Subject: an above-knee leg of our own

Hello,

We run six limb-fitting clinics. Most of our above-knee patients work on farms and building sites. They wear the leg all day, take up to a million steps a year on it, and are not gentle. We'd like our own modular above-knee leg, with thigh socket, knee, shin and foot. We fit about 200 a year, and every socket has to follow its wearer's thigh.

It must carry a wearer of 125 kg and pass the ISO 10328 structural test for that weight. The whole leg may weigh 4.8 kg at most. People kneel at work, so the knee should bend at least 130 degrees, and it must be no wider than 80 mm to go under work trousers. It has to stay straight under weight but give a little at heel strike. The swing should adapt by itself to slow and brisk walking. A flat battery must not make the leg unsafe to stand on. It should charge from a USB Micro-B lead. Expect rain, sweat and dust, but no swimming.

Please draw a left leg first, with the main knee pivot 535 mm above the floor and a foot for a shoe 300 mm long inside. Our spares and benches are for the 30 mm modular system: 30 mm tube, four-sided pyramids gripped by four M8 screws, and an M36 x 1.5 thread at the socket. We need at least 5 degrees of alignment each way at socket and ankle, and free setting of toe-out.

A small precision machining shop will make it. They don't laminate fibres, and 200 legs a year won't pay for production moulds. Parts and shop time should stay under 3,500 euros a leg, before fitting.

Regards,
Head of workshop

---

**What the toe does to the knee**

The wearer's 125 kg is 1,226 N. The hard case is that weight standing on the forefoot, 146 mm ahead of the shin tube, which bends the tube with 179 N·m. The 30 x 3 tube has a section modulus of 1,565 mm³, so it sees 114 MPa. I make it of 7075-T6, which yields at about 500.

A single hinge is the cheapest knee. Its centre of rotation is the pin itself, so it stays straight only if the pin sits well behind the load line, and then it is hard to start bending at toe-off. A lock would cure the first fault and spoil walking. I choose a linkage: two side bars in front and one link behind. With the knee straight, their lines meet 128 mm above the main pivot and 56 mm behind the tube's axis. Weight ahead of that point holds the knee against its stop, and the hip has a long lever to break it.

The price of a linkage is pin force. Taken about the rear link's lower pin, the toe load has an arm of 159 mm and the side bars one of 29 mm. The bars therefore carry 1,226 x 159 / 29 = 6.7 kN, or 3.35 kN on each bearing. A plain bush of 10 x 10 mm would see 34 MPa at such a step, and its wear would show as play at the foot. Full-complement needle bearings, 10 x 14 x 10, have a static rating of 11.1 kN, a factor of 3.3. All four pivots of the bars and the rear link use the same bearing.

Head, body and side bars are milled from 7075-T6. Rear link, rocker and piston link are 42CrMo4, because their sections are small for their loads. Pyramid and foot adapter are also 42CrMo4. Titanium would save some grams, but the price aim rules it out. The two side bars are alike; one pin enters from each side.

**Soft at the heel, firm at both ends**

For the give at heel strike, the rear link stands on a rocker and not directly on the body. The rocker turns 17 degrees and lets the knee yield 12. It pushes two bronze plungers into solid urethane bumpers, 10.5 mm in diameter and 20 long. I estimate 32 N·m at 8 degrees and 82 at 17, where the rated weight on the heel gives 29 and 65; that has to be tested. Slotted screws at the front set the preload. In an overload the rocker's ears land on the body.

At toe-off the rocker's M10 screw bears on a hardened anvil, since aluminium would dent there. A urethane pad on a levelling screw stops the knee at full extension.

Kneeling needs a stop that carries a squat. Two urethane cubes cushion the rear link from 150 degrees. At 153 the socket lands on a padded horn on the body. The pad stands out through a window in the cover, so that the cover carries nothing.

**Air for the swing**

The knee needs no drive, because the hip swings it. The damper only has to brake the shin, with about 3 N·m in a walking swing by my estimate. At 65 degrees, where that swing ends, the damper's lever is down to about 12 mm, so that is 250 N, and over the 481 mm² under the piston 0.52 MPa. Air does this in a 26 mm bore cut straight into the body. Oil would also hold in stance, but the linkage already does that, and oil adds mass and a mess when a seal wears.

A spring in a cartridge inside the tube pushes the rod up with 95 N when the knee is straight, 2.4 N·m, and 200 N fully bent. It works at every step, so its wire is shot-peened.

Each direction of flow has a ball check valve and a needle. The extension needle is set by hand. A small stepper moves the flexion needle through 1.2 mm at 5 mm/s, a quarter of a second. Walking pressure on the 4.5 mm stem is 0.52 x 15.9 = 8 N, and the motor gives 15. A fast extension may reach 2.9 MPa, which is 46 N, so the controller must step in the quiet part of the stride. The motor's M2 x 0.2 screw holds itself, so without power the setting stays.

A Hall switch sees a magnet in the piston and times the steps. Board, cell and valve block all sit on the shin, so no wire crosses a pivot. The three plugs differ, so none can be swapped.

**Socket and foot without a laminating room**

The inner socket is polyethylene, drape-formed over the wearer's shape. The rigid outer one would normally be fibre laminate. Buying 200 single laminates outside costs too much, so it is sintered in PA12, 3.5 mm thick, from a scan of the inner socket. It stands on an aluminium anchor with the M36 x 1.5 thread, held by four M5 screws through a spreading plate. The suction valve's threaded housing clamps both sockets together, so the leg hangs on metal and not on a seal.

The foot's leaves are different: one shape repeats, so I buy them as a carbon-epoxy set laminated to drawing. A steel leaf 48 mm wide would need about 5 mm of thickness at 1,000 MPa, and over 300 mm it weighs about 0.57 kg; the carbon one is 150 g. The heel leaf rests on a 20 mm rubber pad. The shell is foam, moulded round a core in a simple mould.

The cover halves are powder-printed PA12, which needs no mould. Plates, gasket, cover seal and the foot's pads are cut flat from sheet.

**Putting it together**

The body comes first, with its bearings, the rod guide from below and the complete piston from above. Anvil, rocker, rear link and bumpers follow. The pyramid must be bolted to the head before the stop screw goes in, because that screw's end reaches into the bolt's counterbore. Then come head, damper pin and side bars, the spring cartridge from below, and valve block, board and cover. Tube, foot and socket go on last.

In service, the bumpers come out at the front, once their screws are removed. Two M3 screws free the cover, and one M6 frees the tube for toe-out. The assist spring is reached once the tube is off.

**Against the brief**

- Wearer of 125 kg: with that weight on the toe, the tube sees 114 MPa of about 500 and each bearing 3.35 kN of 11.1; the whole leg is to be tested.
- ISO 10328: not yet met, and then to be tested. The rear link's neck is one weak spot. With 4.0 kN on the forefoot I estimate 670 MPa there. That is the standard's ultimate load for a 100 kg wearer; the level for 125 kg is higher. The notch that thins it gives room to the damper's pin at full bend. If the load grows with the weight, to 5.0 kN, the neck sees 670 x 1.25 = 840 MPa. At the steel's usual yield of about 750 it would give way, so the link is quenched and tempered to a yield of 1,000, which slows its milling. A tube with a 2 mm wall would see 632 MPa at that load; the 3 mm wall sees 5,000 x 146 / 1,565 = 466. The push along the tube adds 5,000 / 254 = 20 MPa. Together that is 486, close to the yield of about 500, so the standard's load and the tube's certified yield must be checked first. Each side-bar bearing would carry 5,000 x 159 / 29 / 2 = 13.7 kN and each of the rear link's about 11.5, over their rating of 11.1, so they must be larger, or the bars must stand further from the rear link. The foot's main leaf, at 400 MPa under the rated weight, would reach about 1,630; its maker must certify that strength or the leaf must be thicker.
- A million steps a year: to be tested, with the assist spring and bumpers first in line.
- Mass: estimated at 3.9 kg against 4.8. Steel and PA12 may bring it to about 4.3, so it must be weighed.
- Knee bend: met, 145 to 160 degrees over the socket's range of tilt, against 130. A socket of another shape shifts it, so each is checked at fitting.
- Width: met, about 72 mm over the cover's straps, against 80.
- Straight under weight: not met. By geometry it holds at neutral alignment, with the weight plumb over the middle of the toe or heel pad. At the heel the margin is only 15 mm, which 2 degrees of ankle tilt use up, so the fitter must check it after every change of tilt. Over the heel pad's rear edge, 58 mm behind the tube's axis, the knee can fold even at neutral. The knee must straighten further, which moves the point where the lines meet rearward; how far has to be worked out, and toe-off gets harder. The stop screw can go in by only 1 mm, under a degree of knee, so the head must give it more room, and the piston, now 1 mm under its plug, must still clear. A braking push at heel strike also needs the wearer's hip, so that is to be tested. Give at heel: 12 degrees, its feel to be tested.
- Swing that adapts: to be tested.
- Flat battery: met; stance needs no power.
- USB Micro-B: met, by a socket on the board behind a plugged 13 mm hole.
- Rain, sweat and dust: to be tested. A roof with a foam seal covers the electronics.
- Pivot height: met, 535 mm. Shoe length: met, 290 mm of foot. The foot is about 112 mm wide at the ball, so it needs a broad shoe.
- Modular fittings: met, with 30 mm tube, pyramids gripped by four M8 screws, and M36 x 1.5. Alignment: the fittings give 7 degrees each way against 5, but beyond 4 one screw must be a size longer, and the ankle's range is usable only once the knee stays straight over it. Toe-out turns freely when the clamp is loose.
- Socket to each wearer: met, by forming and scanning.
- 3,500 euros: not costed; parts and shop hours must be priced before release. Steel for titanium, the printed socket, bought leaves, like side bars and one bearing size for bars and rear link serve it.

**A knee that can still fold**

The change to the stop is not yet in the model that follows. It holds up the leg's release, and must be made before anyone walks on it.

design.py (build123d, millimetres) builds the pieces and their assembly, and ends with product, the parts list, where each made piece names the folder of its shop programs. Its other words: bodies: what moves as one, the first standing still; joins: how the copies of a body hold; joints: a tree, each at 0 in the pose drawn; holds_by: the pair that keeps a setting, or hand, or load; stops: copies that meet at the end of a range; loops: pins that close a linkage; followers: pushed along until they touch; springs: their two ends; cables: drawn only; order: each copy with the way it comes from, and how far; show: about six seconds of the product at work; stands: false if it is held, hung or bolted down; carries: the load of its use; yearly: how many are made in a year; spec: the ratings, loads, sizes and flows of such a product; drives: what moves each axis. Part 1 of 3:

FILE: design.py
"""Modular above-knee prosthetic leg, left: sockets, five-bar knee with air damper, pylon and spring foot."""

import functools
import math
from typing import NamedTuple

from build123d import *


UP, DOWN, FRONT, REAR, OUTER, INNER = (0, 0, 1), (0, 0, -1), (-1, 0, 0), (1, 0, 0), (0, -1, 0), (0, 1, 0)
SIDES = (-1, 1)
PITCH = {2: 0.4, 2.5: 0.45, 3: 0.5, 4: 0.7, 5: 0.8, 6: 1, 8: 1.25, 10: 1.5}  # ISO metric coarse
KEY = {2: 1.5, 2.5: 2, 3: 2.5, 4: 3, 5: 4, 6: 5, 8: 6, 10: 8}  # hexagon keys of cap screws
CONE_LEAN = 30  # of the cones that lead O-rings into their bores
CONE_RUN = 1 / math.tan(math.radians(CONE_LEAN))


def step(point, angle, along, across=0):
    """A place in the side view, so far along a direction and so far to the left of it."""
    c, s = math.cos(math.radians(angle)), math.sin(math.radians(angle))
    return point[0] + along * c - across * s, point[1] + along * s + across * c


def bearing(p, q):
    return math.degrees(math.atan2(q[1] - p[1], q[0] - p[0]))


def space(point, y=0):
    return point[0], y, point[1]


def heading(angle):
    return space(step((0, 0), angle, 1))


class Bore(NamedTuple):
    """A hole: drilled, reamed, tapped, flat-bottomed ("flat") or flat-bottomed and finish-bored ("bored"); or only a lead-in ("sink", or a seal's "cone")."""
    kind: str
    at: tuple
    way: tuple
    d: float
    depth: float
    lead: float = 0  # width of the lead-in: 45 degrees, or CONE_LEAN on a cone
    fine: float = 0  # pitch of a fine thread
    drilled: float = 0  # depth of the pilot, where it isn't the usual one

    @property
    def pitch(self):
        return self.fine or PITCH[self.d]

    @property
    def pilot(self):
        """Diameter and depth of the drill."""
        if self.kind == "tap":
            return round(math.ceil((self.d - self.pitch) * 10 - 0.01) / 10, 1), self.drilled or self.depth + 2 * self.pitch
        if self.kind == "ream":
            return round(self.d - 0.2, 1), self.drilled or self.depth + 0.6
        return self.d - 0.4 * (self.kind == "bored"), self.depth

    def solid(self):
        r, (d, deep) = self.d / 2, self.pilot
        wall = [(r + self.lead, 0), (r, -self.lead * (CONE_RUN if self.kind == "cone" else 1))] if self.lead else [(r, 0)]
        wall += [(r, -self.depth)] + [(d / 2, -self.depth), (d / 2, -deep)] * (deep > self.depth)
        tip = 0 if self.kind in ("flat", "bored", "sink", "cone") else d / 2 / math.tan(math.radians(59))
        face = Plane.XZ * Face(Wire.make_polygon([(0, 0), *wall, (0, -deep - tip)]))
        return Plane(self.at, z_dir=-Vector(self.way)) * Solid.revolve(face, 360, Axis.Z)


# ---------------------------------------------------------------- stack of the leg, above the floor
ANKLE_Z = 150  # centre of the foot adapter's dome
KNEE_Z = 535  # pivot A; knee sizes are (rearward of the pylon's axis, above this height)
TOE_OUT = 9
TUBE_D, TUBE_WALL = 30, 3  # 30 mm modular pylon; its wall is sized for the structural test
RATED_KG = 125

# ---------------------------------------------------------------- linkage
A, B, C, D, E = (3, 0), (22, -14), (13, -52), (-18, -51), (23, -71)
F, G = (26, -3), (0, -65)  # pins of the piston link: a lever of 25 with the knee straight, and three quarters of the stroke in a walking swing
KNEE_RANGE = 153  # the flexion pads cushion from 150; then the socket lands on the body's horn, which carries a squat; 145 to 160 as the socket is tilted
ROCKER_RANGE, STANCE_KNEE = 17, 6  # turns at E and at A in the 12 degrees of stance flexion


def bent(flexion):
    """Turn of the side bars and turn of the rear link at this angle of the knee."""
    bar, link = math.dist(A, D), math.dist(B, C)
    ghost = step(C, bearing(B, A) - flexion, math.dist(A, B))
    span = math.dist(D, ghost)
    lean = bearing(D, ghost) + math.degrees(math.acos((bar ** 2 + span ** 2 - link ** 2) / (2 * bar * span)))
    b = step(step(D, lean, bar), bearing(A, B) - flexion, math.dist(A, B))
    return lean - bearing(D, A), bearing(C, b) - bearing(C, B)


def hinge_a(flexion):
    return round(flexion + bent(flexion)[0], 1)


# Widths from the knee's middle plane
CHEEK_Y, SLOT_Y, SHIM, END_PLAY = 24, 12, 0.5, 0.05  # shims are picked in steps of 0.1 to give this play; all are drawn alike
BAR_Y, BAR_T, BAR_R = CHEEK_Y + SHIM + END_PLAY, 7, 10.5
LINK_Y, WINDOW_Y = SLOT_Y - SHIM - END_PLAY, 3.5
SHOULDER_Y, FORK_Y = 31, 17.5
ROCKER_Y = FORK_Y - SHIM - END_PLAY
EDGE_R, LEAD = 2, 0.4

# Pins and bearings
NEEDLES = (10, 14, 10)  # full-complement HN1010: bore, outside, width; C0 11.1 kN, against 3.3 kN with the rated weight upright over the toe
NEEDLE_ROLLERS = (1.5, 24)  # diameter, count
CUP_PRESS, STEEL_CUP_PRESS, CUP_SUNK = 0.04, 0.02, 0.2  # their seats are reamed so much under size, in aluminium and in steel; at A and D they sit so far below the face
ROCKER_BUSH, HEAD_BUSH, ROD_BUSH = (8, 10, 8), (6, 8, 6), (5, 7, 5)
PIN_D, PIN_L, PIN_THREAD, PIN_PRESS, PIN_PLAY = 10, 2 * (BAR_Y + BAR_T), 6, 0.03, 0.01
LINK_PIN_L, FLUSH_CAP_T, PIN_RELIEF = 44, 1.5, 1
LINK_CAP_D, LINK_CAP_RING = NEEDLES[1] - 0.2, (5, 0.3)  # the caps over B and C; radius and depth of the ring engraved in them
HEAD_PIN, HEAD_PIN_SUNK, ROD_PIN = (HEAD_BUSH[0], 40), 1.5, (ROD_BUSH[0], 12)
PULLER, PIN_LOCK_Y = Bore("tap", (0, 0, 0), DOWN, 4, 5), 16  # thread by which the damper's pin is drawn out; a set screw in the inner cheek holds it
PIN_LOCK_FACE = Bore("flat", space(step(F, 0, 11), PIN_LOCK_Y), FRONT, 5.5, 2.5)  # spot face, so that its drill starts square in the round of the cheek
CAP_D, CAP_T, SMALL_CAP_D = 16, 2.5, 11
SCALLOPS, SCALLOP_D, LOCK_PITCH = 8, 6, 10
END_SCREW_L, END_SCREW_KEY, END_SCREW_SOCKET = 10, 4, 2.2

# Pyramid and receiver of the modular 30 mm system, from the centre of the dome
DOME_R, DOME_BASE_R, DOME_FOOT = 24, 19.5, 12
NECK_Z, PYRAMID_TOP, NECK_HALF, UNDERCUT, PYRAMID_R, ROOT_R = 21, 33, 6, 14, 10.5, 3.2
RIM_Z, RIM_R, GRIP_Z = 16.5, 18.6, 28.5
ROOM_R, ROOM_CORNER, ROOM_TOP = 13.2, 8, 35  # the room for the pyramid is square, which leaves its screws a diameter of thread
ALIGN_D, ALIGN_L, ALIGN_RANGE = 8, {"Ankle": 14, "Socket": 16}, 7  # beyond 4 degrees of tilt the screw that follows the pyramid in is taken one size longer
GRIP_TIP = (NECK_HALF + (GRIP_Z - NECK_Z) * math.tan(math.radians(UNDERCUT)), GRIP_Z)
QUARTERS = (0, 90, 180, 270)
RECEIVER_R, RECEIVER_TOP, ANCHOR_THREAD, RECEIVER_STUB = 21.5, 32, (36, 1.5), 15  # M36 x 1.5 socket anchor
TUBE_SEAT, ANKLE_RECEIVER_TOP = 38, 68
ANKLE_BEADS = [(RIM_R, RIM_Z), (20, 22, 8), (23, 31, 8), (16.6, 41, 6), (17, 47.5, 4), (18.6, 52.5, 3), (16.4, 57, 2), (18.4, 60.5, 2), (18.4, 65, 2), (16, ANKLE_RECEIVER_TOP)]
ALIGN_HOLES = [Bore("tap", tuple(Vector(space(step(GRIP_TIP, -UNDERCUT, 17))).rotate(Axis.Z, a)), tuple(Vector(heading(180 - UNDERCUT)).rotate(Axis.Z, a)), ALIGN_D, 15.5) for a in QUARTERS]

# Head
HEAD_TOP, PYRAMID_X = 19, -23
PYRAMID_AT = (PYRAMID_X, HEAD_TOP - DOME_FOOT)
BROW, NOSE, CHIN, FACET = (-44, HEAD_TOP), (-51, -7), (-26, -32), 13
HEAD_SIDE = [(*BROW, 3), (*NOSE, 6), (*CHIN, 4), (6, -33, 20), (37, -22, 11), (37, -1, 10), (6, HEAD_TOP, 20)]
SPIGOT_D, SPIGOT_H, BOLT_SEAT, DOWEL, DOWEL_R = 22, 12, -2, (3, 8), 14.5
STOP_AT, STOP_LEAN, STOP_D, STOP_PAD_T, STOP_DISC_T, STOP_STEM, STOP_ROOM = (1.5, -25), 10, 20, 3, 4, 11, 8  # extension stop; its place sets the depth of the rear link's neck
STOP_CUP = (1, 2)  # wall and depth of the cup that keeps the pad from spreading
STOP_WAY = 180 - STOP_LEAN
STOP_FLOOR = step(STOP_AT, STOP_WAY, STOP_ROOM)
STOP_LOCK = step(STOP_FLOOR, STOP_WAY, 4)
FLEXION_PAD, FORK_STEP = 8, 1  # two rubber cubes, which only cushion, on a wall in the back of the head, above this height


def both_sides(kind, point, y, d, depth, **more):
    return [Bore(kind, space(point, s * y), (0, -s, 0), d, depth, **more) for s in SIDES]


def cup_seats(point, press=CUP_PRESS):
    """The seats of a pivot's two needle bearings, reamed in line."""
    d = NEEDLES[1] - press
    return [Bore("ream", space(point, -CHEEK_Y), INNER, d, 2 * CHEEK_Y + 1, LEAD), Bore("sink", space(point, CHEEK_Y), OUTER, d, 2 * LEAD, LEAD)]


HEAD_HOLES = [
    *cup_seats(A),
    *cup_seats(B),
    Bore("ream", space(F, CHEEK_Y), OUTER, HEAD_PIN[0], HEAD_PIN_SUNK + HEAD_PIN[1] + 0.5, LEAD),  # H7 for an m6 dowel, which its thread can draw out
    PIN_LOCK_FACE,
    Bore("tap", tuple(Vector(PIN_LOCK_FACE.at) + Vector(FRONT) * PIN_LOCK_FACE.depth), FRONT, 4, 7.5),
    Bore("bored", (PYRAMID_X, 0, HEAD_TOP), DOWN, SPIGOT_D, SPIGOT_H + 0.5),
    Bore("drill", (PYRAMID_X, 0, HEAD_TOP), DOWN, 10.5, HEAD_TOP - BOLT_SEAT + 3),
    Bore("ream", (PYRAMID_X + DOWEL_R, 0, HEAD_TOP), DOWN, DOWEL[0], 5),
    Bore("flat", (PYRAMID_X, 0, -34), UP, 17, 34 + BOLT_SEAT),
    Bore("tap", space(STOP_FLOOR), heading(STOP_WAY), 10, 16, drilled=50),
    Bore("tap", space(step(STOP_LOCK, STOP_WAY, 0, 12)), heading(STOP_WAY - 90), 4, 9),
]
PYRAMID_HOLES = [Bore("tap", (0, 0, DOME_FOOT - SPIGOT_H), UP, 10, 13.5, LEAD, drilled=16), Bore("drill", (DOWEL_R, 0, DOME_FOOT), UP, DOWEL[0] + 0.1, 3.3)]

# Side bars, rear link, piston link
BAR_L = math.dist(A, D)
BAR_SIDE = [(0, 0, BAR_R), (BAR_L, 0, BAR_R)]
BAR_HOLES = [*(Bore("ream", (x, 0, BAR_T), DOWN, PIN_D, BAR_T + 1, LEAD) for x in (0, BAR_L)), Bore("tap", (LOCK_PITCH, 0, BAR_T), DOWN, 3, BAR_T + 1)]
LINK_BACK, NOTCH_R, LINK_SWING = 21, HEAD_PIN[0] / 2 + 0.5, KNEE_RANGE + ALIGN_RANGE + bent(KNEE_RANGE + ALIGN_RANGE)[1]
NOTCH = step(B, bearing(B, F) - LINK_SWING, math.dist(B, F))  # the damper's pin swings into it, furthest if the socket is tilted forward
NOTCH_FLAT = 2  # its root runs straight for so far, which spreads the neck's bending
LINK_SIDE = [(*C, LINK_BACK - C[0]), (LINK_BACK - 1, -31.5, 1), (NOTCH[0], NOTCH[1] - NOTCH_FLAT, -NOTCH_R), (*NOTCH, -NOTCH_R), (*B, 8.1), *((*step(STOP_AT, STOP_WAY, -4, s * STOP_D / 2), 4) for s in SIDES)]
BRIDGE_T, BRIDGE_END = 4.5, 6.5  # the bridge that ties the link's arms and meets the stop; it ends so far below the stop's axis
FLEXION_WALL = 2 * B[0] - LINK_BACK - FLEXION_PAD  # the link meets the pads after half a turn in the head
FORK_TOP = (Vector(FLEXION_WALL, 0, FORK_STEP) - Vector(space(STOP_FLOOR))).dot(Vector(heading(STOP_WAY - 90)))  # above the stop's axis
FORK_SIDE = [step(STOP_FLOOR, STOP_WAY - 90, -30), (60, -55), (60, 30), (FLEXION_WALL, 30), (FLEXION_WALL, FORK_STEP), step(STOP_FLOOR, STOP_WAY - 90, FORK_TOP)]
LINK_HOLES = [Bore("ream", space(p, -LINK_Y), INNER, PIN_D, 2 * LINK_Y + 1, LEAD) for p in (B, C)]
PISTON_LINK_T = 5  # it winds ahead of pin C and behind pin B
PISTON_LINK_SIDE = [(*G, 5.5), (6.5, -49.5, -6), (8.5, -36.5, 6), (23, -30.5, -5.8), (24, -13.5, 10.5), (*F, 5.5), (*B, -5.9), (21, -26, 6.1), (-2, -26, -12.5), (3, -50, 10)]
PISTON_LINK_HOLES = [Bore("ream", space(p, -PISTON_LINK_T / 2), INNER, bush[1], PISTON_LINK_T + 1, 0.3) for p, bush in ((F, HEAD_BUSH), (G, ROD_BUSH))]

# Stance rocker, plungers and bumpers
ROCKER_EAR_R, ROCKER_HUB_R, BODY_EAR_R, ROCKER_TIP = 9.5, 8, 11, (26.5, -58.2, 1.2)
ROCKER_FILLET, EAR_GAP = 1.5, 0.8  # under the ears and in the fork; room round the body's ears
EAR_SIDE = [(*C, ROCKER_EAR_R), (*E, -BODY_EAR_R - EAR_GAP), ROCKER_TIP]
ROCKER_FORK = step(C, bearing(C, E), ROCKER_EAR_R)  # middle of the fork's floor
TAIL_WAY, TAIL_ARM, TAIL_SCREW = 210, 17, (10, 16)
TAIL_BACK, TAIL_FRONT, TAIL_R, TAIL_TAPER, TAIL_EDGE_R = -6, 6, 7.5, 40, 1  # the tail narrows to a round end about the screw
TAIL_SIDE = [(*E, ROCKER_HUB_R), *((*step(E, TAIL_WAY, along, TAIL_ARM + TAIL_R), TAIL_EDGE_R) for along in (TAIL_FRONT - TAIL_EDGE_R, TAIL_BACK + TAIL_EDGE_R))]
TAIL_STOP, FORK_FLOOR, ANVIL_D, ANVIL_SUNK = 8.5, 12.5, 12, 1  # the screw lands on a hardened anvil, which is let into the floor of the body's fork
ANVIL_T = FORK_FLOOR + ANVIL_SUNK - TAIL_STOP
TAIL_ROOM, TAIL_ROOM_R = 2, 8.5  # the fork's pocket round the tail, and its corners
LOCK_AT, LOCK_TURN, LOCK_LEAN, LOCK_SUNK = (-7, 10.2), 40, 40, 2.2  # the set screw slants in from the tail's rear face, beside the screw and toward the hub
LOCK_OUT = Vector(INNER) * math.cos(math.radians(LOCK_TURN)) + Vector(heading(TAIL_WAY - 90)) * math.sin(math.radians(LOCK_TURN))
TAIL_LOCK = Vector(space(step(E, TAIL_WAY, LOCK_AT[0], TAIL_ARM))) + LOCK_OUT * LOCK_AT[1]
LOCK_WAY = Vector(heading(TAIL_WAY)) * math.cos(math.radians(LOCK_LEAN)) - LOCK_OUT * math.sin(math.radians(LOCK_LEAN))
GREASE_WAY = 20  # a screw in the rocker's back closes the way to its bushes
ROCKER_HOLES = [
    *cup_seats(C, STEEL_CUP_PRESS),
    Bore("ream", space(E, -ROCKER_Y), INNER, ROCKER_BUSH[1], 2 * ROCKER_Y + 1, LEAD),
    Bore("tap", space(step(E, GREASE_WAY, ROCKER_HUB_R + 1)), heading(GREASE_WAY + 180), 3, 7),
    Bore("tap", space(step(E, TAIL_WAY, -ROCKER_HUB_R, TAIL_ARM)), heading(TAIL_WAY), TAIL_SCREW[0], 19),
    Bore("tap", tuple(TAIL_LOCK - LOCK_WAY * 3), tuple(LOCK_WAY), 4, 16),
]
PLUNGER_WAY, PLUNGER_Y = 215, 22
PLUNGER_LINE = step(C, PLUNGER_WAY, 0, 1.5)  # the sizes below run from here
PLUNGER_TRAVEL = 6.35  # over the rocker's range
PLUNGER_EXIT, PLUNGER_SHOULDER = ROCKER_EAR_R + PLUNGER_TRAVEL, 18.5  # in an overload the rocker's ears land on the body, round the plungers
STANCE_THREAD, STANCE_PILOT, STANCE_SCREW_L, STANCE_MOUTH, STANCE_TAPPED = (14, 1), 1.5, 7.5, 58, 18
CHAMBER_D = STANCE_THREAD[0] - STANCE_THREAD[1]
PLUNGER_D, PLUNGER_HEAD, PLUNGER_L = 8, (CHAMBER_D - 0.1, 2), 11.5
# Solid urethane of 95 Shore A: 4, 32 and 82 N m on the rocker at 0, 8 and 17 degrees, where the rated weight on the heel gives 7, 29 and 65
BUMPER_D, BUMPER_L, BUMPER_PRELOAD = 10.5, 20, 0.5  # it swells to fill its chamber at the end of the travel, and sooner if its screw is turned in

# Shin body
BOSS_R, NOTCH_Z, SWING_FRONT, SWING_FLOOR, SWING_CORNER, SHOULDER_Z = 15.5, -42, -21, -54, 4.2, -103
BARREL_FRONT, BARREL_REAR, BARREL_Y, BARREL_Z, BARREL_CORNER = -21, 18, 19, -180, 11
NECK_X, NECK_R, FLARE_H, FLARE_LEAN = -2, 21, 10, 14
RING_Z = BARREL_Z - FLARE_H
SLEEVE_R, SLEEVE_Z, SLEEVE_CONE, SLIT, TUBE_STOP = 17, -213, 1.4, 2, -173
SLIT_TOP = TUBE_STOP - 3  # the slit runs up through the back of the neck, so that the sleeve can close on the tube
BODY_FRONT = [(*step(PLUNGER_LINE, PLUNGER_WAY, 43.5, -5.5), 3), (-22, SHOULDER_Z + 2.5, 2.5)]
BODY_BACK = (BARREL_REAR + 4, SHOULDER_Z + 2.5, 2.5)
BODY_SIDE = [*BODY_FRONT, BODY_BACK, (*E, BODY_EAR_R), (*step(PLUNGER_LINE, PLUNGER_WAY, PLUNGER_EXIT - 4.5, 4.5), -4.5),
             (*step(PLUNGER_LINE, PLUNGER_WAY, PLUNGER_EXIT + 2.5, -6), 2.5)]
TOWER_SIDE = [(*D, BOSS_R), BODY_FRONT[0], (-8, -70, 3)]
# The flexion stop: a horn under the cover's back, faced with urethane. A squat puts 1.9 kN on it
HORN_NOSE, HORN_LEAN, HORN_PAD = (52, SHOULDER_Z), 15, (2 * BARREL_Y - 2, 6, 3)  # its face lies as the socket does there; pad: width, height, thickness
HORN_TOP, HORN_ROOT, HORN_FILLET = step(HORN_NOSE, 90 + HORN_LEAN, HORN_PAD[1]), 9, 8
BACK_WAY = bearing(BODY_BACK, E) - math.degrees(math.asin((BODY_EAR_R - BODY_BACK[2]) / math.dist(BODY_BACK[:2], E)))
HORN_SIDE = [(BARREL_REAR, SHOULDER_Z), HORN_NOSE, HORN_TOP, (*step(BODY_BACK, BACK_WAY, HORN_ROOT, -BODY_BACK[2]), HORN_FILLET), step(BODY_BACK, BACK_WAY, HORN_ROOT + 12, -BODY_BACK[2])]
HORN_SCREW = (40, -98.5)  # the cover's upper screw passes through it
SHIELD = [(-16, -200), (26, -200), (26, -101), (-1, -91, 8), (-16, -103)]  # corner facet: along it from its middle, height
CYLINDER_D, CYLINDER_FLOOR, LIP_T = 26, -154, 2
PLUG_TOP, PLUG_THREAD, PLUG_SEAT, PLUG_END = -101, (28, 1), -109, -114
PLUG_D, CYLINDER_TOP, CYLINDER_LEAD = 26.5, -116.5, 0.2  # each O-ring passes threads and ports unsqueezed, and meets its bore on a cone
GUIDE_D, GUIDE_H, GUIDE_SEALS, GUIDE_MOUTH, GUIDE_LEAD, CARTRIDGE_THREAD = 21.5, 9, 3, -162, 0.65, (24, 1)
GUIDE_TOP = CYLINDER_FLOOR - LIP_T
PORT_D, PORT_Y, PORT_Z = 2, 6, (-115, -152.5)
BLOCK_SCREWS = [(s * 12, z) for s in SIDES for z in (-125, -143)]
COVER_PEGS, PEG_D, PEG_L = [(14, -115), (10, -148)], 4, 3.5
HALL_AT, HALL_D, HALL_L = (0, -117), 5, 4
SIDE_HOLE, VENT_Z = (14.5, -87.5), -93
BODY_TOP = D[1] + BOSS_R
BODY_HOLES = [
    *cup_seats(D),
    Bore("ream", space(E, -SHOULDER_Y), INNER, ROCKER_BUSH[0], 2 * SHOULDER_Y + 1),
    *both_sides("flat", E, SHOULDER_Y, SMALL_CAP_D + 0.5, FLUSH_CAP_T),
    *both_sides("drill", SIDE_HOLE, SHOULDER_Y, 3, 3),
    *both_sides("drill", HORN_SCREW, BARREL_Y, 3.4, BARREL_Y + 0.5),
    Bore("flat", space(step(E, TAIL_WAY, FORK_FLOOR, TAIL_ARM)), heading(TAIL_WAY), ANVIL_D + 0.1, ANVIL_SUNK),
    Bore("drill", (-27, 0, VENT_Z), REAR, 3, 14),
    *(h for p in COVER_PEGS for h in both_sides("drill", p, BARREL_Y, PEG_D, PEG_L + 0.5)),
    Bore("flat", space(HALL_AT, -BARREL_Y), INNER, HALL_D + 0.1, HALL_L),
    Bore("bored", (0, 0, BODY_TOP), DOWN, CYLINDER_D, BODY_TOP - CYLINDER_FLOOR),
    Bore("bored", (0, 0, BODY_TOP), DOWN, PLUG_D, BODY_TOP - CYLINDER_TOP),
    *(Bore("cone", (0, 0, z), DOWN, d, 1, CYLINDER_LEAD) for z, d in ((PLUG_SEAT, PLUG_D), (CYLINDER_TOP, CYLINDER_D))),
    Bore("flat", (0, 0, BODY_TOP), DOWN, PLUG_THREAD[0] - PLUG_THREAD[1], BODY_TOP - PLUG_SEAT),
    Bore("flat", (0, 0, BODY_TOP), DOWN, PLUG_THREAD[0] + 0.5, BODY_TOP - PLUG_TOP),
    Bore("flat", (0, 0, BODY_TOP), DOWN, 32, BODY_TOP + 47),
    Bore("flat", (10.5, 0, BODY_TOP), DOWN, 12, BODY_TOP + 83.5),  # blunts the edge where the fork's floor meets the bore
    Bore("bored", (0, 0, SLEEVE_Z), UP, GUIDE_D, GUIDE_TOP - SLEEVE_Z),
    Bore("flat", (0, 0, SLEEVE_Z), UP, CARTRIDGE_THREAD[0] - CARTRIDGE_THREAD[1], GUIDE_MOUTH - SLEEVE_Z),
    Bore("cone", (0, 0, GUIDE_MOUTH), UP, GUIDE_D, 2, GUIDE_LEAD),
    Bore("bored", (0, 0, SLEEVE_Z), UP, TUBE_D + 0.05, TUBE_STOP - SLEEVE_Z, 0.3),
    Bore("flat", (0, 0, GUIDE_TOP), UP, 16, LIP_T + 1),
    *(Bore("drill", (BARREL_REAR, s * PORT_Y, z), FRONT, PORT_D, 8.5) for s in SIDES for z in PORT_Z),
    *(Bore("tap", (BARREL_REAR, y, z), FRONT, 3, 6.5) for y, z in BLOCK_SCREWS),
    *(h for s in SIDES for mouth in [space(step(PLUNGER_LINE, PLUNGER_WAY, STANCE_MOUTH), s * PLUNGER_Y)] for h in (
        Bore("ream", mouth, heading(PLUNGER_WAY - 180), PLUNGER_D, STANCE_MOUTH - PLUNGER_EXIT + 1),
        Bore("flat", mouth, heading(PLUNGER_WAY - 180), STANCE_THREAD[0] + 0.5, 10),
        Bore("flat", mouth, heading(PLUNGER_WAY - 180), CHAMBER_D, STANCE_MOUTH - PLUNGER_SHOULDER))),
]
BODY_THREADS = [  # tapped in the bores above
    Bore("tap", (0, 0, PLUG_TOP), DOWN, PLUG_THREAD[0], 6.3, fine=PLUG_THREAD[1], drilled=6.3),
    Bore("tap", (0, 0, TUBE_STOP), UP, CARTRIDGE_THREAD[0], 9.5, fine=CARTRIDGE_THREAD[1], drilled=9.5),
    *(Bore("tap", space(step(PLUNGER_LINE, PLUNGER_WAY, STANCE_MOUTH), s * PLUNGER_Y), heading(PLUNGER_WAY - 180), STANCE_THREAD[0], STANCE_TAPPED, fine=STANCE_THREAD[1], drilled=STANCE_TAPPED) for s in SIDES),
]

# Tube clamp
RING_R, RING_H, LUG, CLAMP_X, CLAMP_SEAT, CLAMP_SCREW = 24.5, 16, (24.5, 7, 3), 21, 11.5, (6, 25)  # the screw is of class 10.9, with zinc flake, and is tightened to 12 N m
LUG_ROUND = 6
RING_HOLES = [Bore("bored", (0, 0, 0), DOWN, 2 * SLEEVE_R + 0.02, RING_H + 1, LEAD), Bore("flat", (CLAMP_X, 22, -9), OUTER, 11, 22 - CLAMP_SEAT),
              Bore("flat", (CLAMP_X, 22, -9), OUTER, 6.6, 22), Bore("tap", (CLAMP_X, 0, -9), OUTER, CLAMP_SCREW[0], 20)]

# Air damper and extension assist
ROD_D, ROD_SEAT_D, TAIL_ROD_D, ROD_TOP, ROD_END, ROD_SLOT, RUN = 12, 9, 8, 5.5, -171, (5.2, 6.5), 0.05
PISTON_TOP, PISTON_H, MAGNET, MAGNET_R = -115, 8, (4, 3), 8.3
PISTON_PRESS = 0.05  # this fit alone holds the piston against the air that brakes extension
CORD, GLAND, ROD_GLAND, GROOVE = 1.5, 1.2, 1.28, 2.1  # O-ring cord, depth of its groove at rest and on a rod, width
PISTON_CORD, PISTON_GLAND, PISTON_GROOVE = 2, 1.74, 2.7
ROD_SEALS, PLUG_SEAL = (-105, -110), -111.6
CARTRIDGE_D, CARTRIDGE_BORE, CARTRIDGE_END, CARTRIDGE_FLOOR = 22, 19.5, -262, 8
CARTRIDGE_TOP = GUIDE_TOP - GUIDE_H
SPRING_WIRE, SPRING_D, SPRING_COILS, SPRING_FREE, SPRING_L = 2.2, 18.5, 15, 101, 75  # 95 N, 2.4 N m at the straight knee; 200 N fully bent; shot-peened, as it works at every step
SEAT_T, SEAT_SPIGOT, ADJUSTER = 3, 5, (8, 25)
PLUG_HOLES = [Bore("drill", (0, s * 10.5, 0), DOWN, 3, 3) for s in SIDES]
MAGNET_HOLE = Bore("flat", (0, -MAGNET_R, 0), DOWN, MAGNET[0] + 0.05, MAGNET[1])
ROD_HOLE = Bore("ream", (0, -ROD_D / 2, 0), INNER, ROD_PIN[0] - PIN_PRESS, ROD_D + 1)
VENT = Bore("drill", (-CARTRIDGE_D / 2, 0, CARTRIDGE_END - CARTRIDGE_TOP + CARTRIDGE_FLOOR + 2.5), REAR, 3, CARTRIDGE_D + 1)  # it also takes the tommy bar

# Valve block, from the floor of the gasket's pocket; flexion passes on the inner side, extension on the outer
GASKET, GASKET_WINDOW, GASKET_T, GASKET_GAP = (18.5, 47.5, 3), (10, 26, 3), 1, 0.8  # it lies in a pocket, so that the block seats on metal
BLOCK_X, BLOCK_T, BLOCK_Y, BLOCK_Z, BLOCK_SINK = BARREL_REAR + GASKET_GAP, 15, 16, (-160, -108), 1.5
BLOCK_MIDDLE = sum(BLOCK_Z) / 2
SEAT_X, GALLERY_X, NEEDLE_D, NEEDLE_THREAD, NEEDLE_LIFT, NEEDLE_ANGLE = 3, 5, 4.5, (6, 0.5), 1.2, 30
CHECKS = [(PORT_Y, PORT_Z[1]), (-PORT_Y, PORT_Z[0])]
MOTOR_AT, HAND_AT = (PORT_Y, PORT_Z[0]), (-PORT_Y, PORT_Z[1])
BALL_D, CHECK_PLUG, CHECK_SPRING = 3, (5, 5), (0.15, 2.4, 10, 5.6)  # wire, outside, coils, free length: opens at 0.1 bar
BALL_X = SEAT_X + math.sqrt(BALL_D ** 2 - PORT_D ** 2) / 2
CHECK_SPRING_X = BALL_X + math.sqrt(BALL_D ** 2 - (CHECK_SPRING[1] - 2 * CHECK_SPRING[0]) ** 2) / 2
CHECK_SPRING_L = BLOCK_T - CHECK_PLUG[1] - CHECK_SPRING_X
NEEDLE_SEAL_X, NEEDLE_GROOVE, NEEDLE_MOUTH, NEEDLE_END = 8.2, (0.8, 1.4), 10.2, 13.5
NEEDLE_PILOT, NEEDLE_REAMED = NEEDLE_D - 0.2, 10  # the needles' bores are reamed as deep as their seals and lands run
MOTOR_D, MOTOR_L, MOTOR_THREAD, MOTOR_NOSE = 15, 15, (8, 0.5), 3.2
NEEDLE_BORES = [(MOTOR_AT, MOTOR_THREAD), (HAND_AT, NEEDLE_THREAD)]
STANDOFFS, STANDOFF_H = [(-12, -134), (12, -134), (0, -155)], 5
BLOCK_HOLES = [
    *(Bore("drill", (0, s * PORT_Y, z), REAR, PORT_D, SEAT_X + 1) for s in SIDES for z in PORT_Z),
    *(Bore("flat", (BLOCK_T, *p), FRONT, 4.2, BLOCK_T - SEAT_X) for p in CHECKS),
    *(h for p, (d, pitch) in NEEDLE_BORES for h in (
        Bore("flat", (BLOCK_T, *p), FRONT, NEEDLE_PILOT, BLOCK_T - SEAT_X),
        Bore("ream", (BLOCK_T, *p), FRONT, NEEDLE_D, NEEDLE_REAMED),
        Bore("flat", (BLOCK_T, *p), FRONT, d - pitch, BLOCK_T - NEEDLE_MOUTH),
        Bore("cone", (NEEDLE_MOUTH, *p), FRONT, NEEDLE_D, 1, 0.4))),
    *(Bore("drill", (BLOCK_T, *p), FRONT, 3.4, BLOCK_T + 2) for p in BLOCK_SCREWS),
    *(Bore("flat", (BLOCK_T, *p), FRONT, 6, BLOCK_SINK) for p in BLOCK_SCREWS),
    *(Bore("tap", (BLOCK_T, *p), FRONT, 2.5, 6.8) for p in STANDOFFS),
    *(Bore("tap", (GALLERY_X, s * PORT_Y, z), way, 3, 3.8, drilled=26.5) for s in SIDES for z, way in zip(BLOCK_Z, (UP, DOWN))),
]
BLOCK_THREADS = [*(Bore("tap", (BLOCK_T, *p), FRONT, CHECK_PLUG[0], 6.3, drilled=6.3) for p in CHECKS), *(Bore("tap", (BLOCK_T, *p), FRONT, d, 4, fine=pitch, drilled=4) for p, (d, pitch) in NEEDLE_BORES)]

# Electronics
BOARD_Y, BOARD_Z, BOARD_T, BOARD_R = (-20, 15), (-165, -123), 1.6, 2
BOARD_X = BLOCK_X + BLOCK_T + STANDOFF_H
USB_AT = (0, -143)  # USB Micro-B charging socket
PLUGS = {"cell": (10, -126.5, 1), "motor": (1, -126.5, 1), "hall": (-12, -127, 1.25)}  # place and pitch: JST SH of 3 and 4 ways and JST GH of 3, so that no two are alike
CELL, CELL_X, CELL_Z, TAPE_T = (25, 37, 6), 32, -160, 1

# Cover: height, half width, front
COVER_ROWS = [(-184, 23, -22.5), (-176, 26, -25.5), (-168, 27.5, -28), (-160, 29, -29), (-149, 31, -30), (-140, 32.5, -31.5), (-131, 33.5, -32.5), (-119, 34.5, -33.5), (-107, 35, -33.5), (-76, 35, -33)]
COVER_WIDEST, COVER_TAIL, COVER_FULL, COVER_WALL, COVER_EDGE_R, SEAM = -2, 64, (2.2, 3.6), 2.2, 2.5, 0.1
BACK_LOW, BACK_HIGH = (53, -156.5), (56.5, -115)
COVER_SIDE = [(-45, -177), (35, -177, 4), (*BACK_LOW, 4), (*BACK_HIGH, 8), (51, -99, 10), (34.5, -79.5, 3), (-12, -105, 30), (-45, -107)]
COVER_MOUTH = [(-26.3, 4), (-5.5, 24.8), (-5.5, SHOULDER_Y + 0.8), (35, SHOULDER_Y + 0.8)]
TAIL_GAP, TAIL_GAP_Z = [(30, 19), (42.5, 7)], -94  # the rocker's tail swings in this notch
HORN_GAP, HORN_WINDOW_Z = 0.4, HORN_TOP[1] + 1.6  # the horn's pad stands out of a window in the back, so that the socket never bears on the cover
ROOF_Z, COVER_SEAL_T = (-107.2, SHOULDER_Z - 1.4), 2  # a roof over the electronics, with a foam sheet on it
COVER_BOSS_D, INSERT = 9, (3, 4, 4)  # the halves sit on pegs, and two screws from the inner side draw them together
COVER_SCREWS = [(HORN_SCREW, BARREL_Y + HORN_GAP, 21.8, 45), ((30, -169.5), SEAM, 4, 8)]  # place, y of the bosses' ends, y of the head's seat, length
PANEL, PANEL_T, PANEL_LEDGE, PORT_HOLE = (40, 38, 4), 1, 2, 13
STRAP_T = 1.3
STRAP_SIDE = [(-42, -137.5), (-20, -135.5, 20), (-10.5, -133.5, 4), (9, -123.5, 2), (11, -120, 2), (16, -118, 1.5), (24.5, -122, 1.5), (16.5, -141, 3), (10, -144.5, 6), (-5.5, -147, 2),
              (-5.5, -153, 2), (11.5, -151.8, 8), (22.5, -145.5, 4), (33, -118.5, 3), (28.5, -113, 3), (16, -109.5, 3), (-12, -125, 20), (-22, -130, 20), (-42, -132.5)]

# Sockets, from the top of the receiver: height, front, rear, outer side, inner side
SOCKET_ROWS = [(0, -24, 22, -23, 23), (6, -33, 26, -30, 30), (14, -46, 31, -38, 38), (26, -62, 34, -47, 47), (45, -76, 38, -55, 55), (66, -85, 42, -61, 61), (86, -89, 47, -65, 65), (106, -91, 51, -67, 67),
               (186, -90, 67, -74, 74), (261, -88, 83, -79, 79), (333, -85, 92, -83, 82), (354, -85, 95, -84, 83), (380, -85, 100, -85, 84), (490, -85, 114, -90, 89)]
LINER_ROWS = [(36, -40, 0, -21, 21), (40, -56, 16, -36, 36), (48, -70, 29, -49, 49), (57, -79, 37, -56, 56), (66, -84, 41, -60, 60), *SOCKET_ROWS[6:]]
SOCKET_TOP = SOCKET_ROWS[-1][0]
SOCKET_WALL, LINER_WALL, LINER_GAP, SOCKET_FULL, SOCKET_FLEXION = 3.5, 2.4, 0.3, 2.2, 4
BRIM_X = 5
BUILD_LEAN = 27  # the outer socket leans so far to fit the powder bed
SOCKET_BRIM = [354, 374, 413, 438, 442, 426, 390, 362, 350, 346, 344, 342, 341, 343, 345, 347]  # sixteen heights, from the rear by the outer side
LINER_BRIM = [373, 397, 433, 456, 463, 452, 424, 391, 371, 366, 363, 361, 360, 361, 363, 365]
LINER_FLARE, FLARE_RISE = [8, 1, 0, 0, 0, 0, 0, 3, 9, 8, 6, 5, 5, 5, 6, 7], 18  # how far it turns out over the outer socket's brim
ANCHOR_H, ANCHOR_SLIT, FLOOR_T, FLOOR_PILOT = 18, 1.5, 13, (34, 1.5)  # the socket's floor stands on the anchor
FLOOR_SCREWS, FLOOR_SCREW = [(s * 13, t * 22) for s in SIDES for t in SIDES], (5, 25)
PLATE, PLATE_T, PLATE_BORE = (42, 60, 8), 4, 22  # under their heads
PINCH_AT, PINCH_SEAT, PINCH_NOTCH, PINCH_SCREW = (-24, 10.5), 7, 10, (5, 20)  # from the inner side, across the slit: it holds the knee's turn under the socket
ANCHOR_HOLES = [*(Bore("tap", (*p, ANCHOR_H), DOWN, FLOOR_SCREW[0], 9.2) for p in FLOOR_SCREWS),
                Bore("flat", space(PINCH_AT, PINCH_SEAT), OUTER, 5.5, PINCH_SEAT), Bore("tap", space(PINCH_AT), OUTER, PINCH_SCREW[0], 14.5)]
# Suction valve: its rigid threaded seat passes through a flat land in both sockets, and a ring nut clamps them together, so that the leg hangs on it
VALVE_AT, VALVE_RISE, VALVE_LAND = (-21, 59.5, 90), 8, 4  # where the sockets meet; the outer one's wall there
SEAT_THREAD, VALVE_THREAD, VALVE_PLAY = (24, 1.5), (16, 1), 0.2
SEAT_FLANGE, VALVE_NUT, VALVE_HEAD = (34, 2.5), (34, 5), (24, 3.5)  # diameter, height
SEAT_SEAL, VALVE_SEAL = 26, 17  # bores of the O-rings under flange and head
SEAT_END = VALVE_LAND + VALVE_NUT[1] + 0.5

# Foot shell: height, toe end and its offset, heel end, five half widths on the outer side, five on the inner side
FOOT_ROWS = [(0, -184, 14, 58, 24, 43, 36, 28, 21, 38, 44, 24, 24, 20), (3, -192, 16, 70, 28, 50, 43, 35, 27, 45, 52, 33, 31, 27), (9, -198, 18, 77, 28, 55, 47, 39, 31, 49, 57, 41, 37, 31),
             (16, -197, 20, 80, 24, 54, 48, 40, 33, 49, 57, 45, 39, 32), (24, -180, 24, 80, 20, 49, 46, 39, 32, 48, 55, 46, 39, 31), (34, -148, 26, 79, 16, 41, 42, 38, 29, 48, 52, 46, 38, 28),
             (47, -112, 19, 76, 13, 33, 37, 36, 25, 39, 46, 43, 36, 25), (62, -83, 9, 73, 14, 30, 36, 34, 22, 27, 38, 39, 34, 22), (78, -61, 3, 68, 12, 28, 35, 32, 17, 19, 33, 36, 31, 17),
             (100, -44, 0, 62, 10, 26, 35, 30, 14, 18, 32, 36, 31, 15)]
FOOT_STATIONS = (0.07, 0.27, 0.5, 0.75, 0.93)
FOOT_WALL, SOCK_T, COLLAR_Z, COLLAR_H, COLLAR_LIP, COLLAR_TILT = 4.5, 0.8, 94, 6, 0.9, 0.2
TOES = [((-196, 43, 14), 13.5, (-135, 40, 22), 15), ((-200, 20, 11.5), 10.5, (-136, 19, 24.5), 12), ((-194, 0, 11), 10, (-134, -1, 23), 12),
        ((-182, -19, 10.5), 10, (-130, -19, 20), 12), ((-162, -36, 10.5), 9, (-116, -35, 16), 12)]  # tip, its radius, root, its radius
FOOT_SEAM = [(-130, 4), (-80, 9), (-35, 17), (-3, 24), (14, 25), (35, 21)]

# Foot adapter, from the centre of its dome, and springs
BLADE_X, BLADE_T, BLADE_W, BLADE_R, BLADE_TOP, BLADE_SLOPE, BLADE_CORNER = 16, 8.5, 48, 51, 160, 20, 12
BLADE_PLATE, BLADE_PLATE_T = (40, 44, 10), 5  # it spreads the bolts' grip over the laminate: width, height, corners
SOLE_Z = FOOT_WALL + SOCK_T
TOE_X, TOE_T, LAP_T, TOE_SPLIT = -176, (3.5, 5), 7.5, (4, 8, -126)  # tip; thickness there and at the root; under the heel's bolts; slot: y, width, root
TOE_PAD, TOE_PAD_X, TOE_PAD_T = (28, 44, 6), -146, 4  # length, width, corners
TOE_PLAN = [(40, -BLADE_W / 2), (-150, -BLADE_W / 2, 30), (TOE_X + 2, -18, 10), (TOE_X, BLADE_W / 2, 10), (40, BLADE_W / 2)]
SLOPE_FOOT = (-124, SOLE_Z + TOE_PAD_T)  # where the main spring's underside begins to rise
SLOPE_L = (BLADE_X + BLADE_T - SLOPE_FOOT[0]) / math.cos(math.radians(BLADE_SLOPE))
HEEL_T, HEEL_W, HEEL_END, HEEL_TIP_T, HEEL_CORNER, HEEL_LAP, HEEL_BOLTS = 6.5, 44, 62, 4.5, 10, (44, 89), (53, 11)  # lap and bolts: up the slope; the bolts stand side by side
HEEL_PAD, HEEL_PAD_X, HEEL_PAD_T = (36, 36, 8), 41, 20  # length, width, corners
HEEL_Z = SOLE_Z + HEEL_PAD_T
HEEL_LIP, HEEL_CUP = 8, (34, HEEL_Z + 6)  # how far the shell reaches over the heel spring; front and top of the cheeks beside it
ADAPTER_R, ADAPTER_END, ADAPTER_WEB, ADAPTER_FLANGE, BLADE_BOLTS = 21.8, -42, 13, 4.5, (-3, -25)
ADAPTER_SIDE = [(-22, DOME_FOOT), (-22, 3, 3), (-11, 0, 8), (-3, ADAPTER_END, 6), (BLADE_X, ADAPTER_END, 2), (BLADE_X, BLADE_TOP - ANKLE_Z), (22, BLADE_TOP - ANKLE_Z), (22, DOME_FOOT)]
ADAPTER_HOLLOW = [(-30, -50), (BLADE_X - ADAPTER_FLANGE, -50), (BLADE_X - ADAPTER_FLANGE, 4, 6.5), (-30, 4)]  # on each side of the web
ADAPTER_HOLES = [Bore("tap", (BLADE_X, 0, z), FRONT, 8, 12, LEAD) for z in BLADE_BOLTS]


def on_slope(along, above=0):
    return step(SLOPE_FOOT, BLADE_SLOPE, along, above)


MAIN_SIDE = [(TOE_X, SLOPE_FOOT[1]), (*SLOPE_FOOT, 30), (*on_slope(SLOPE_L), BLADE_R + BLADE_T), (BLADE_X + BLADE_T, BLADE_TOP), (BLADE_X, BLADE_TOP),
             (*on_slope(SLOPE_L - BLADE_T * math.tan(math.radians(45 - BLADE_SLOPE / 2)), BLADE_T), BLADE_R), (*on_slope(HEEL_LAP[1], BLADE_T), 100), (*on_slope(HEEL_LAP[0] + 20, LAP_T), 100),
             (*on_slope(HEEL_LAP[0] - 2, LAP_T), 100), (SLOPE_FOOT[0], SLOPE_FOOT[1] + TOE_T[1], 30), (TOE_X, SLOPE_FOOT[1] + TOE_T[0])]
HEEL_SIDE = [on_slope(HEEL_LAP[0]), (*on_slope(HEEL_LAP[0], -HEEL_T), 2), (*on_slope(HEEL_LAP[1] - 2, -HEEL_T), 30), (10, HEEL_Z, 80), (HEEL_END, HEEL_Z),
             (HEEL_END, HEEL_Z + HEEL_TIP_T), (11, HEEL_Z + HEEL_TIP_T + 0.5, 75), (*on_slope(HEEL_LAP[1] - 1), 36)]
LAP_HOLES = [Bore("drill", space(on_slope(HEEL_BOLTS[0], -HEEL_T), s * HEEL_BOLTS[1]), heading(BLADE_SLOPE + 90), 6.2, HEEL_T + LAP_T + 1) for s in SIDES]
BLADE_HOLES = [Bore("drill", (BLADE_X + BLADE_T, 0, ANKLE_Z + z), FRONT, 9, BLADE_T + 1) for z in BLADE_BOLTS]
TUBE_L = KNEE_Z + TUBE_STOP - ANKLE_Z - TUBE_SEAT


# ================================================================ outlines and skins
def outline(corners):
    """A face through corners (u, v) or (u, v, radius)."""
    points, edges, ends = [Vector(c[:2]) for c in corners], [], []
    for k, corner in enumerate(corners):
        p, r = points[k], corner[2] if len(corner) > 2 else 0
        back, on = (points[k - 1] - p).normalized(), (points[(k + 1) % len(points)] - p).normalized()
        half = math.radians(back.get_angle(on)) / 2
        ends.append((p + back * (r / math.tan(half)), p + on * (r / math.tan(half))))
        if r:
            edges.append(Edge.make_three_point_arc(ends[-1][0], p + (back + on).normalized() * (r / math.sin(half) - r), ends[-1][1]))
    edges += [Edge.make_line(ends[k - 1][1], ends[k][0]) for k in range(len(ends))]
    face = Face(Wire(edges))
    return face if face.normal_at().Z > 0 else -face


def belt(wheels):
    """A face whose edge runs anticlockwise round circles (u, v, radius); a negative radius is a hollow."""
    runs = [bearing(p, q) - math.degrees(math.asin((q[2] - p[2]) / math.dist(p[:2], q[:2]))) for p, q in zip(wheels, wheels[1:] + wheels[:1])]
    edges = []
    for k, p in enumerate(wheels):
        q, come = wheels[(k + 1) % len(wheels)], runs[k - 1]
        turn = (runs[k] - come) % 360 if p[2] > 0 else -((come - runs[k]) % 360)
        edges.append(Edge.make_three_point_arc(*(step(p, come + turn * t, 0, -p[2]) for t in (0, 0.5, 1))))
        edges.append(Edge.make_line(step(p, runs[k], 0, -p[2]), step(q, runs[k], 0, -q[2])))
    face = Face(Wire(edges))
    return face if face.normal_at().Z > 0 else -face


def side(face):
    """An outline drawn in the side view, or a half section about the z axis."""
    return Plane.XZ * face


def holes(*tables):
    return [hole.solid() for table in tables for hole in table]

def facing(point, angle, y=0):
    """A plane at a place of the side view, whose normal points that way and whose x runs across the leg."""
    return Plane(space(point, y), x_dir=INNER, z_dir=heading(angle))


def groove(r, z, depth, width):
    """Corners of a groove in a half section, met going down; a negative depth lies in a bore."""
    return [(r, z + width / 2), (r - depth, z + width / 2), (r - depth, z - width / 2), (r, z - width / 2)]


def between(rows, z):
    """The row at height z, on curves that pass through the given rows and never overshoot them."""
    def rate(k, i):
        return (rows[k + 1][i] - rows[k][i]) / (rows[k + 1][0] - rows[k][0])

    def slope(k, i):
        p, q = rate(max(k - 1, 0), i), rate(min(k, len(rows) - 2), i)
        return 2 * p * q / (p + q) if p * q > 0 else 0

    k = max([0] + [k for k in range(len(rows) - 1) if rows[k][0] <= z])
    h = rows[k + 1][0] - rows[k][0]
    t = (z - rows[k][0]) / h
    return [(1 + 2 * t) * (1 - t) ** 2 * rows[k][i] + t * (1 - t) ** 2 * h * slope(k, i) + t * t * (3 - 2 * t) * rows[k + 1][i] + t * t * (t - 1) * h * slope(k + 1, i) for i in range(1, len(rows[0]))]


def squircle(count, front, rear):
    """Points round a unit oval whose front and rear halves are so full (2 is an ellipse)."""
    for k in range(count):
        c, s = math.cos(2 * math.pi * k / count), math.sin(2 * math.pi * k / count)
        n = rear if c > 0 else front
        f = (abs(c) ** n + abs(s) ** n) ** (-1 / n)
        yield c * f, s * f


def oval(rows, z):
    x0, x1, y0, y1 = between(rows, z)
    return [Vector((x0 + x1 + (x1 - x0) * u) / 2, (y0 + y1 + (y1 - y0) * v) / 2, z) for u, v in squircle(16, SOCKET_FULL, SOCKET_FULL)]


def socket_ring(z):
    return oval(SOCKET_ROWS, z)


def hollow_ring(z):
    return oval(LINER_ROWS, z)


def liner_ring(z):
    turned = [min(max((z - SOCKET_BRIM[-k] - 4) / FLARE_RISE, 0), 1) for k in range(16)]
    return [p + Vector(step((0, 0), 22.5 * k, LINER_FLARE[-k] * t * t * (3 - 2 * t))) for k, (p, t) in enumerate(zip(hollow_ring(z), turned))]


def cover_ring(z):
    half, front = between(COVER_ROWS, z)
    return [Vector(COVER_WIDEST + u * (COVER_TAIL - COVER_WIDEST if u > 0 else COVER_WIDEST - front), v * half, z) for u, v in squircle(24, *COVER_FULL)]


def foot_ring(z):
    toe, offset, heel, *half = between(FOOT_ROWS, z)
    xs = [toe + f * (heel - toe) for f in FOOT_STATIONS]
    return [Vector(heel, 0, z), *[Vector(x, w, z) for x, w in zip(xs, half[5:])][::-1], Vector(toe, offset, z), *[Vector(x, -w, z) for x, w in zip(xs, half[:5])]]


def widened(points, by):
    return [p + (points[(k + 1) % len(points)] - points[k - 1]).cross(Vector(UP)).normalized() * by for k, p in enumerate(points)]


def closed(points):
    return Edge.make_spline(points, periodic=True, parameters=list(range(len(points) + 1)))


def inset(ring, depth, low, high):
    """The surface that lies so deep inside a skin, as rows (z, x, y) up each of its meridians."""
    grid = [ring(low - 2 + (high - low + 6) * (k / 240) ** 1.5) for k in range(241)]
    count = len(grid[0])
    moved = [[here[k] - (here[(k + 1) % count] - here[k - 1]).cross(above[k] - below[k]).normalized() * depth for below, here, above in zip(grid, grid[1:], grid[2:])] for k in range(count)]
    return [[(p.Z, p.X, p.Y) for p in line] for line in moved]


def skin(ring, depth, low, high, rings, around, shape=list):
    """The solid so deep inside a skin whose floor is at low, up to high."""
    meridians, floor = inset(ring, depth, low, high), low + depth
    heights = [floor + (high - floor) * (k / rings) ** 1.6 for k in range(rings + 1)]
    lines = [closed(shape([Vector(*between(rows, z), z) for rows in meridians])) for z in heights]
    wall = Face.make_surface_from_array_of_points([line.positions([k / around for k in range(around + 1)]) for line in lines], tol=0.05, min_deg=3)
    return Solid(Shell([wall, *(Face(Wire([rim])) for rim in wall.edges() if rim.is_closed)]))


@functools.cache
def socket_body(top):
    return skin(socket_ring, 0, 0, top, 48 if top > 100 else 20, 48)


@functools.cache
def liner_body(depth):
    """depth: inside the liner's own outer face."""
    return skin(liner_ring, SOCKET_WALL + LINER_GAP + depth, LINER_ROWS[0][0], SOCKET_TOP - 6 + depth, 130, 64)


@functools.cache
def cover_body(depth):
    return skin(cover_ring, depth, COVER_ROWS[0][0] - depth, COVER_ROWS[-1][0] + depth, 24, 72)


def collared(points):
    """Tilts the foot's upper rings: the collar dips on the outer side."""
    t = min(max((points[0].Z - 30) / 55, 0), 1)
    return [p + Vector(0, 0, COLLAR_TILT * p.Y * t * t * (3 - 2 * t)) for p in points]


@functools.cache
def foot_body(depth, top=COLLAR_Z - 1):
    return skin(foot_ring, depth, 0, top, 44, 80, collared)


def brim_line(heights, radius, first):
    """Half of a brim, carried out to a circle of that radius."""
    count = len(heights)
    points = [Vector(*step((BRIM_X, 0), -360 * k / count, radius), heights[k % count]) for k in range(first - 1, first + count // 2 + 2)]
    return Edge.make_spline(points[1:-1], [(points[2] - points[0]) / 2, (points[-1] - points[-3]) / 2], parameters=list(range(count // 2 + 1)), scale=False)


def above_brim(heights):
    """All that is trimmed off a socket, in front and behind; the cut runs level through the wall."""
    return [Solid.extrude(Face.make_surface_from_curves(*(brim_line(heights, r, first) for r in (40, 140))), (0, 0, 200)) for first in (4, 12)]


# ================================================================ sockets
VALVE_WAY = (0, math.cos(math.radians(VALVE_RISE)), -math.sin(math.radians(VALVE_RISE)))
VALVE_BORE = Bore("drill", tuple(Vector(VALVE_AT) + Vector(VALVE_WAY) * 8), tuple(-Vector(VALVE_WAY)), SEAT_THREAD[0] + VALVE_PLAY, 18)


def landed(body, height):
    """A socket's skin with the valve's flat land, so far outside the face where the two sockets meet."""
    return body.split(Plane(VALVE_AT, z_dir=VALVE_WAY).offset(height), Keep.BOTTOM)


def thigh_model():
    return landed(liner_body(LINER_WALL), -LINER_WALL)


def make_outer_socket():
    # Its hollow and the valve's hole are taken from a scan of the finished inner socket, as a laminate would be laid over it
    floor = ANCHOR_H + FLOOR_T
    with BuildPart() as socket:
        add(landed(socket_body(SOCKET_TOP - 6), VALVE_LAND))
        split(bisect_by=Plane.XY.offset(ANCHOR_H))
        add(landed(skin(hollow_ring, SOCKET_WALL, LINER_ROWS[0][0], SOCKET_TOP, 130, 64), 0), mode=Mode.SUBTRACT)
        add(above_brim(SOCKET_BRIM), mode=Mode.SUBTRACT)
        with BuildSketch(Plane.XY.offset(floor)):
            RectangleRounded(PLATE[0] + 2, PLATE[1] + 2, PLATE[2] + 1)
        extrude(amount=30, mode=Mode.SUBTRACT)
        with Locations((0, 0, ANCHOR_H)):
            Cylinder(FLOOR_PILOT[0] / 2, FLOOR_PILOT[1], align=(Align.CENTER, Align.CENTER, Align.MAX))
        with Locations(*((*p, floor) for p in FLOOR_SCREWS)):
            Hole(FLOOR_SCREW[0] / 2 + 0.4, FLOOR_T + 1)
        add(VALVE_BORE.solid(), mode=Mode.SUBTRACT)
    with BuildPart() as leaning:
        add(socket.part, rotation=(BUILD_LEAN, 0, 0))
    return leaning.part


def make_inner_socket():
    with BuildPart() as liner:
        add(landed(liner_body(0), 0))
        add(thigh_model(), mode=Mode.SUBTRACT)
        add(above_brim(LINER_BRIM), mode=Mode.SUBTRACT)
        add(VALVE_BORE.solid(), mode=Mode.SUBTRACT)
    return liner.part


def make_socket_plate():
    with BuildPart() as plate:
        with BuildSketch():
            RectangleRounded(*PLATE)
            Circle(PLATE_BORE / 2, mode=Mode.SUBTRACT)
            with Locations(*FLOOR_SCREWS):
                Circle(FLOOR_SCREW[0] / 2 + 0.25, mode=Mode.SUBTRACT)
        extrude(amount=PLATE_T)
    return plate.part


def make_anchor():
    with BuildPart() as anchor:
        add(socket_body(2 * ANCHOR_H))
        split(bisect_by=Plane.XY.offset(ANCHOR_H), keep=Keep.BOTTOM)
        Cylinder(ANCHOR_THREAD[0] / 2, 3 * ANCHOR_H, mode=Mode.SUBTRACT)
        Box(70, ANCHOR_SLIT, 3 * ANCHOR_H, align=(Align.MAX, Align.CENTER, Align.CENTER), mode=Mode.SUBTRACT)
        with BuildSketch(Plane.XZ.offset(-PINCH_SEAT)):  # way for the pinch screw's head
            SlotCenterPoint((PINCH_AT[0], 0), PINCH_AT, PINCH_NOTCH)
        extrude(amount=-40, mode=Mode.SUBTRACT)
        add(holes(ANCHOR_HOLES), mode=Mode.SUBTRACT)
    return anchor.part


def turned_receiver(half_section):
    with BuildPart() as blank:
        revolve(side(outline([(ROOM_R, RIM_Z), *half_section])))
        Sphere(DOME_R, mode=Mode.SUBTRACT)
    return blank.part


def socket_receiver_blank():
    r, top = ANCHOR_THREAD[0] / 2, RECEIVER_TOP + RECEIVER_STUB
    return turned_receiver([(RIM_R, RIM_Z), (RECEIVER_R, 23, 8), (RECEIVER_R, RECEIVER_TOP), (r - 1.1, RECEIVER_TOP), (r - 1.1, RECEIVER_TOP + 3), (r, RECEIVER_TOP + 3), (r, top - 1), (r - 1, top), (ROOM_R, top)])


def ankle_receiver_blank():
    r = TUBE_D / 2 + 0.05
    return turned_receiver([*ANKLE_BEADS, (r + LEAD, ANKLE_RECEIVER_TOP), (r, ANKLE_RECEIVER_TOP - LEAD), (r, TUBE_SEAT), (11, TUBE_SEAT), (11, ROOM_TOP), (ROOM_R, ROOM_TOP)])


def receiver(blank):
    with BuildPart() as part:
        add(blank)
        with BuildSketch():
            RectangleRounded(2 * ROOM_R + 0.1, 2 * ROOM_R + 0.1, ROOM_CORNER)
        extrude(amount=ROOM_TOP, mode=Mode.SUBTRACT)
        add(holes(ALIGN_HOLES), mode=Mode.SUBTRACT)
    return part.part


def make_socket_receiver():
    return receiver(socket_receiver_blank())


def make_ankle_receiver():
    return receiver(ankle_receiver_blank())


def make_pylon():
    with BuildPart() as pylon:
        with BuildSketch():
            Circle(TUBE_D / 2)
            Circle(TUBE_D / 2 - TUBE_WALL, mode=Mode.SUBTRACT)
        extrude(amount=TUBE_L)
    return pylon.part


def dome_and_pyramid():
    undercut = outline([step((NECK_HALF, NECK_Z), 90 - UNDERCUT, 15), (NECK_HALF, NECK_Z, ROOT_R), (20, NECK_Z), (20, PYRAMID_TOP + 5)])
    with BuildPart() as boss:
        Sphere(DOME_R)
        with Locations((0, 0, (DOME_FOOT + NECK_Z) / 2)):
            Cylinder(DOME_BASE_R, NECK_Z - DOME_FOOT, mode=Mode.INTERSECT)
        revolve(side(outline([(0, NECK_Z), (PYRAMID_R + 0.8, NECK_Z), (PYRAMID_R, NECK_Z + 0.8), (PYRAMID_R, PYRAMID_TOP), (0, PYRAMID_TOP)])))
        for angle in QUARTERS:
            extrude(Rot(0, 0, angle) * side(undercut), amount=20, both=True, mode=Mode.SUBTRACT)
    return boss.part


# ================================================================ knee
def make_pyramid():
    r, low = SPIGOT_D / 2 - 0.02, DOME_FOOT - SPIGOT_H
    with BuildPart() as pyramid:
        add(dome_and_pyramid())
        revolve(side(outline([(0, low), (r - 0.5, low), (r, low + 0.5), (r, DOME_FOOT), (0, DOME_FOOT)])))
        add(holes(PYRAMID_HOLES), mode=Mode.SUBTRACT)
    return pyramid.part


def make_head():
    with BuildPart() as head:
        extrude(side(outline(HEAD_SIDE)), amount=CHEEK_Y, both=True)
        fillet(head.faces().filter_by(Axis.Y).edges(), EDGE_R)
        for p, q in ((BROW, NOSE), (NOSE, CHIN)):  # the four facets of the knee cap
            for s in SIDES:
                normal = Vector(heading(bearing(p, q) - 90)) + Vector(0, s, 0)
                split(bisect_by=Plane(space(p, s * (CHEEK_Y - FACET)), z_dir=normal), keep=Keep.BOTTOM)
        extrude(side(outline(FORK_SIDE)), amount=SLOT_Y, both=True, mode=Mode.SUBTRACT)
        add(holes(HEAD_HOLES), mode=Mode.SUBTRACT)
    return head.part


def make_side_bar():
    with BuildPart() as bar:
        extrude(belt(BAR_SIDE), amount=BAR_T)
        fillet(bar.faces().sort_by(Axis.Z)[-1].edges(), EDGE_R)
        add(holes(BAR_HOLES), mode=Mode.SUBTRACT)
    return bar.part
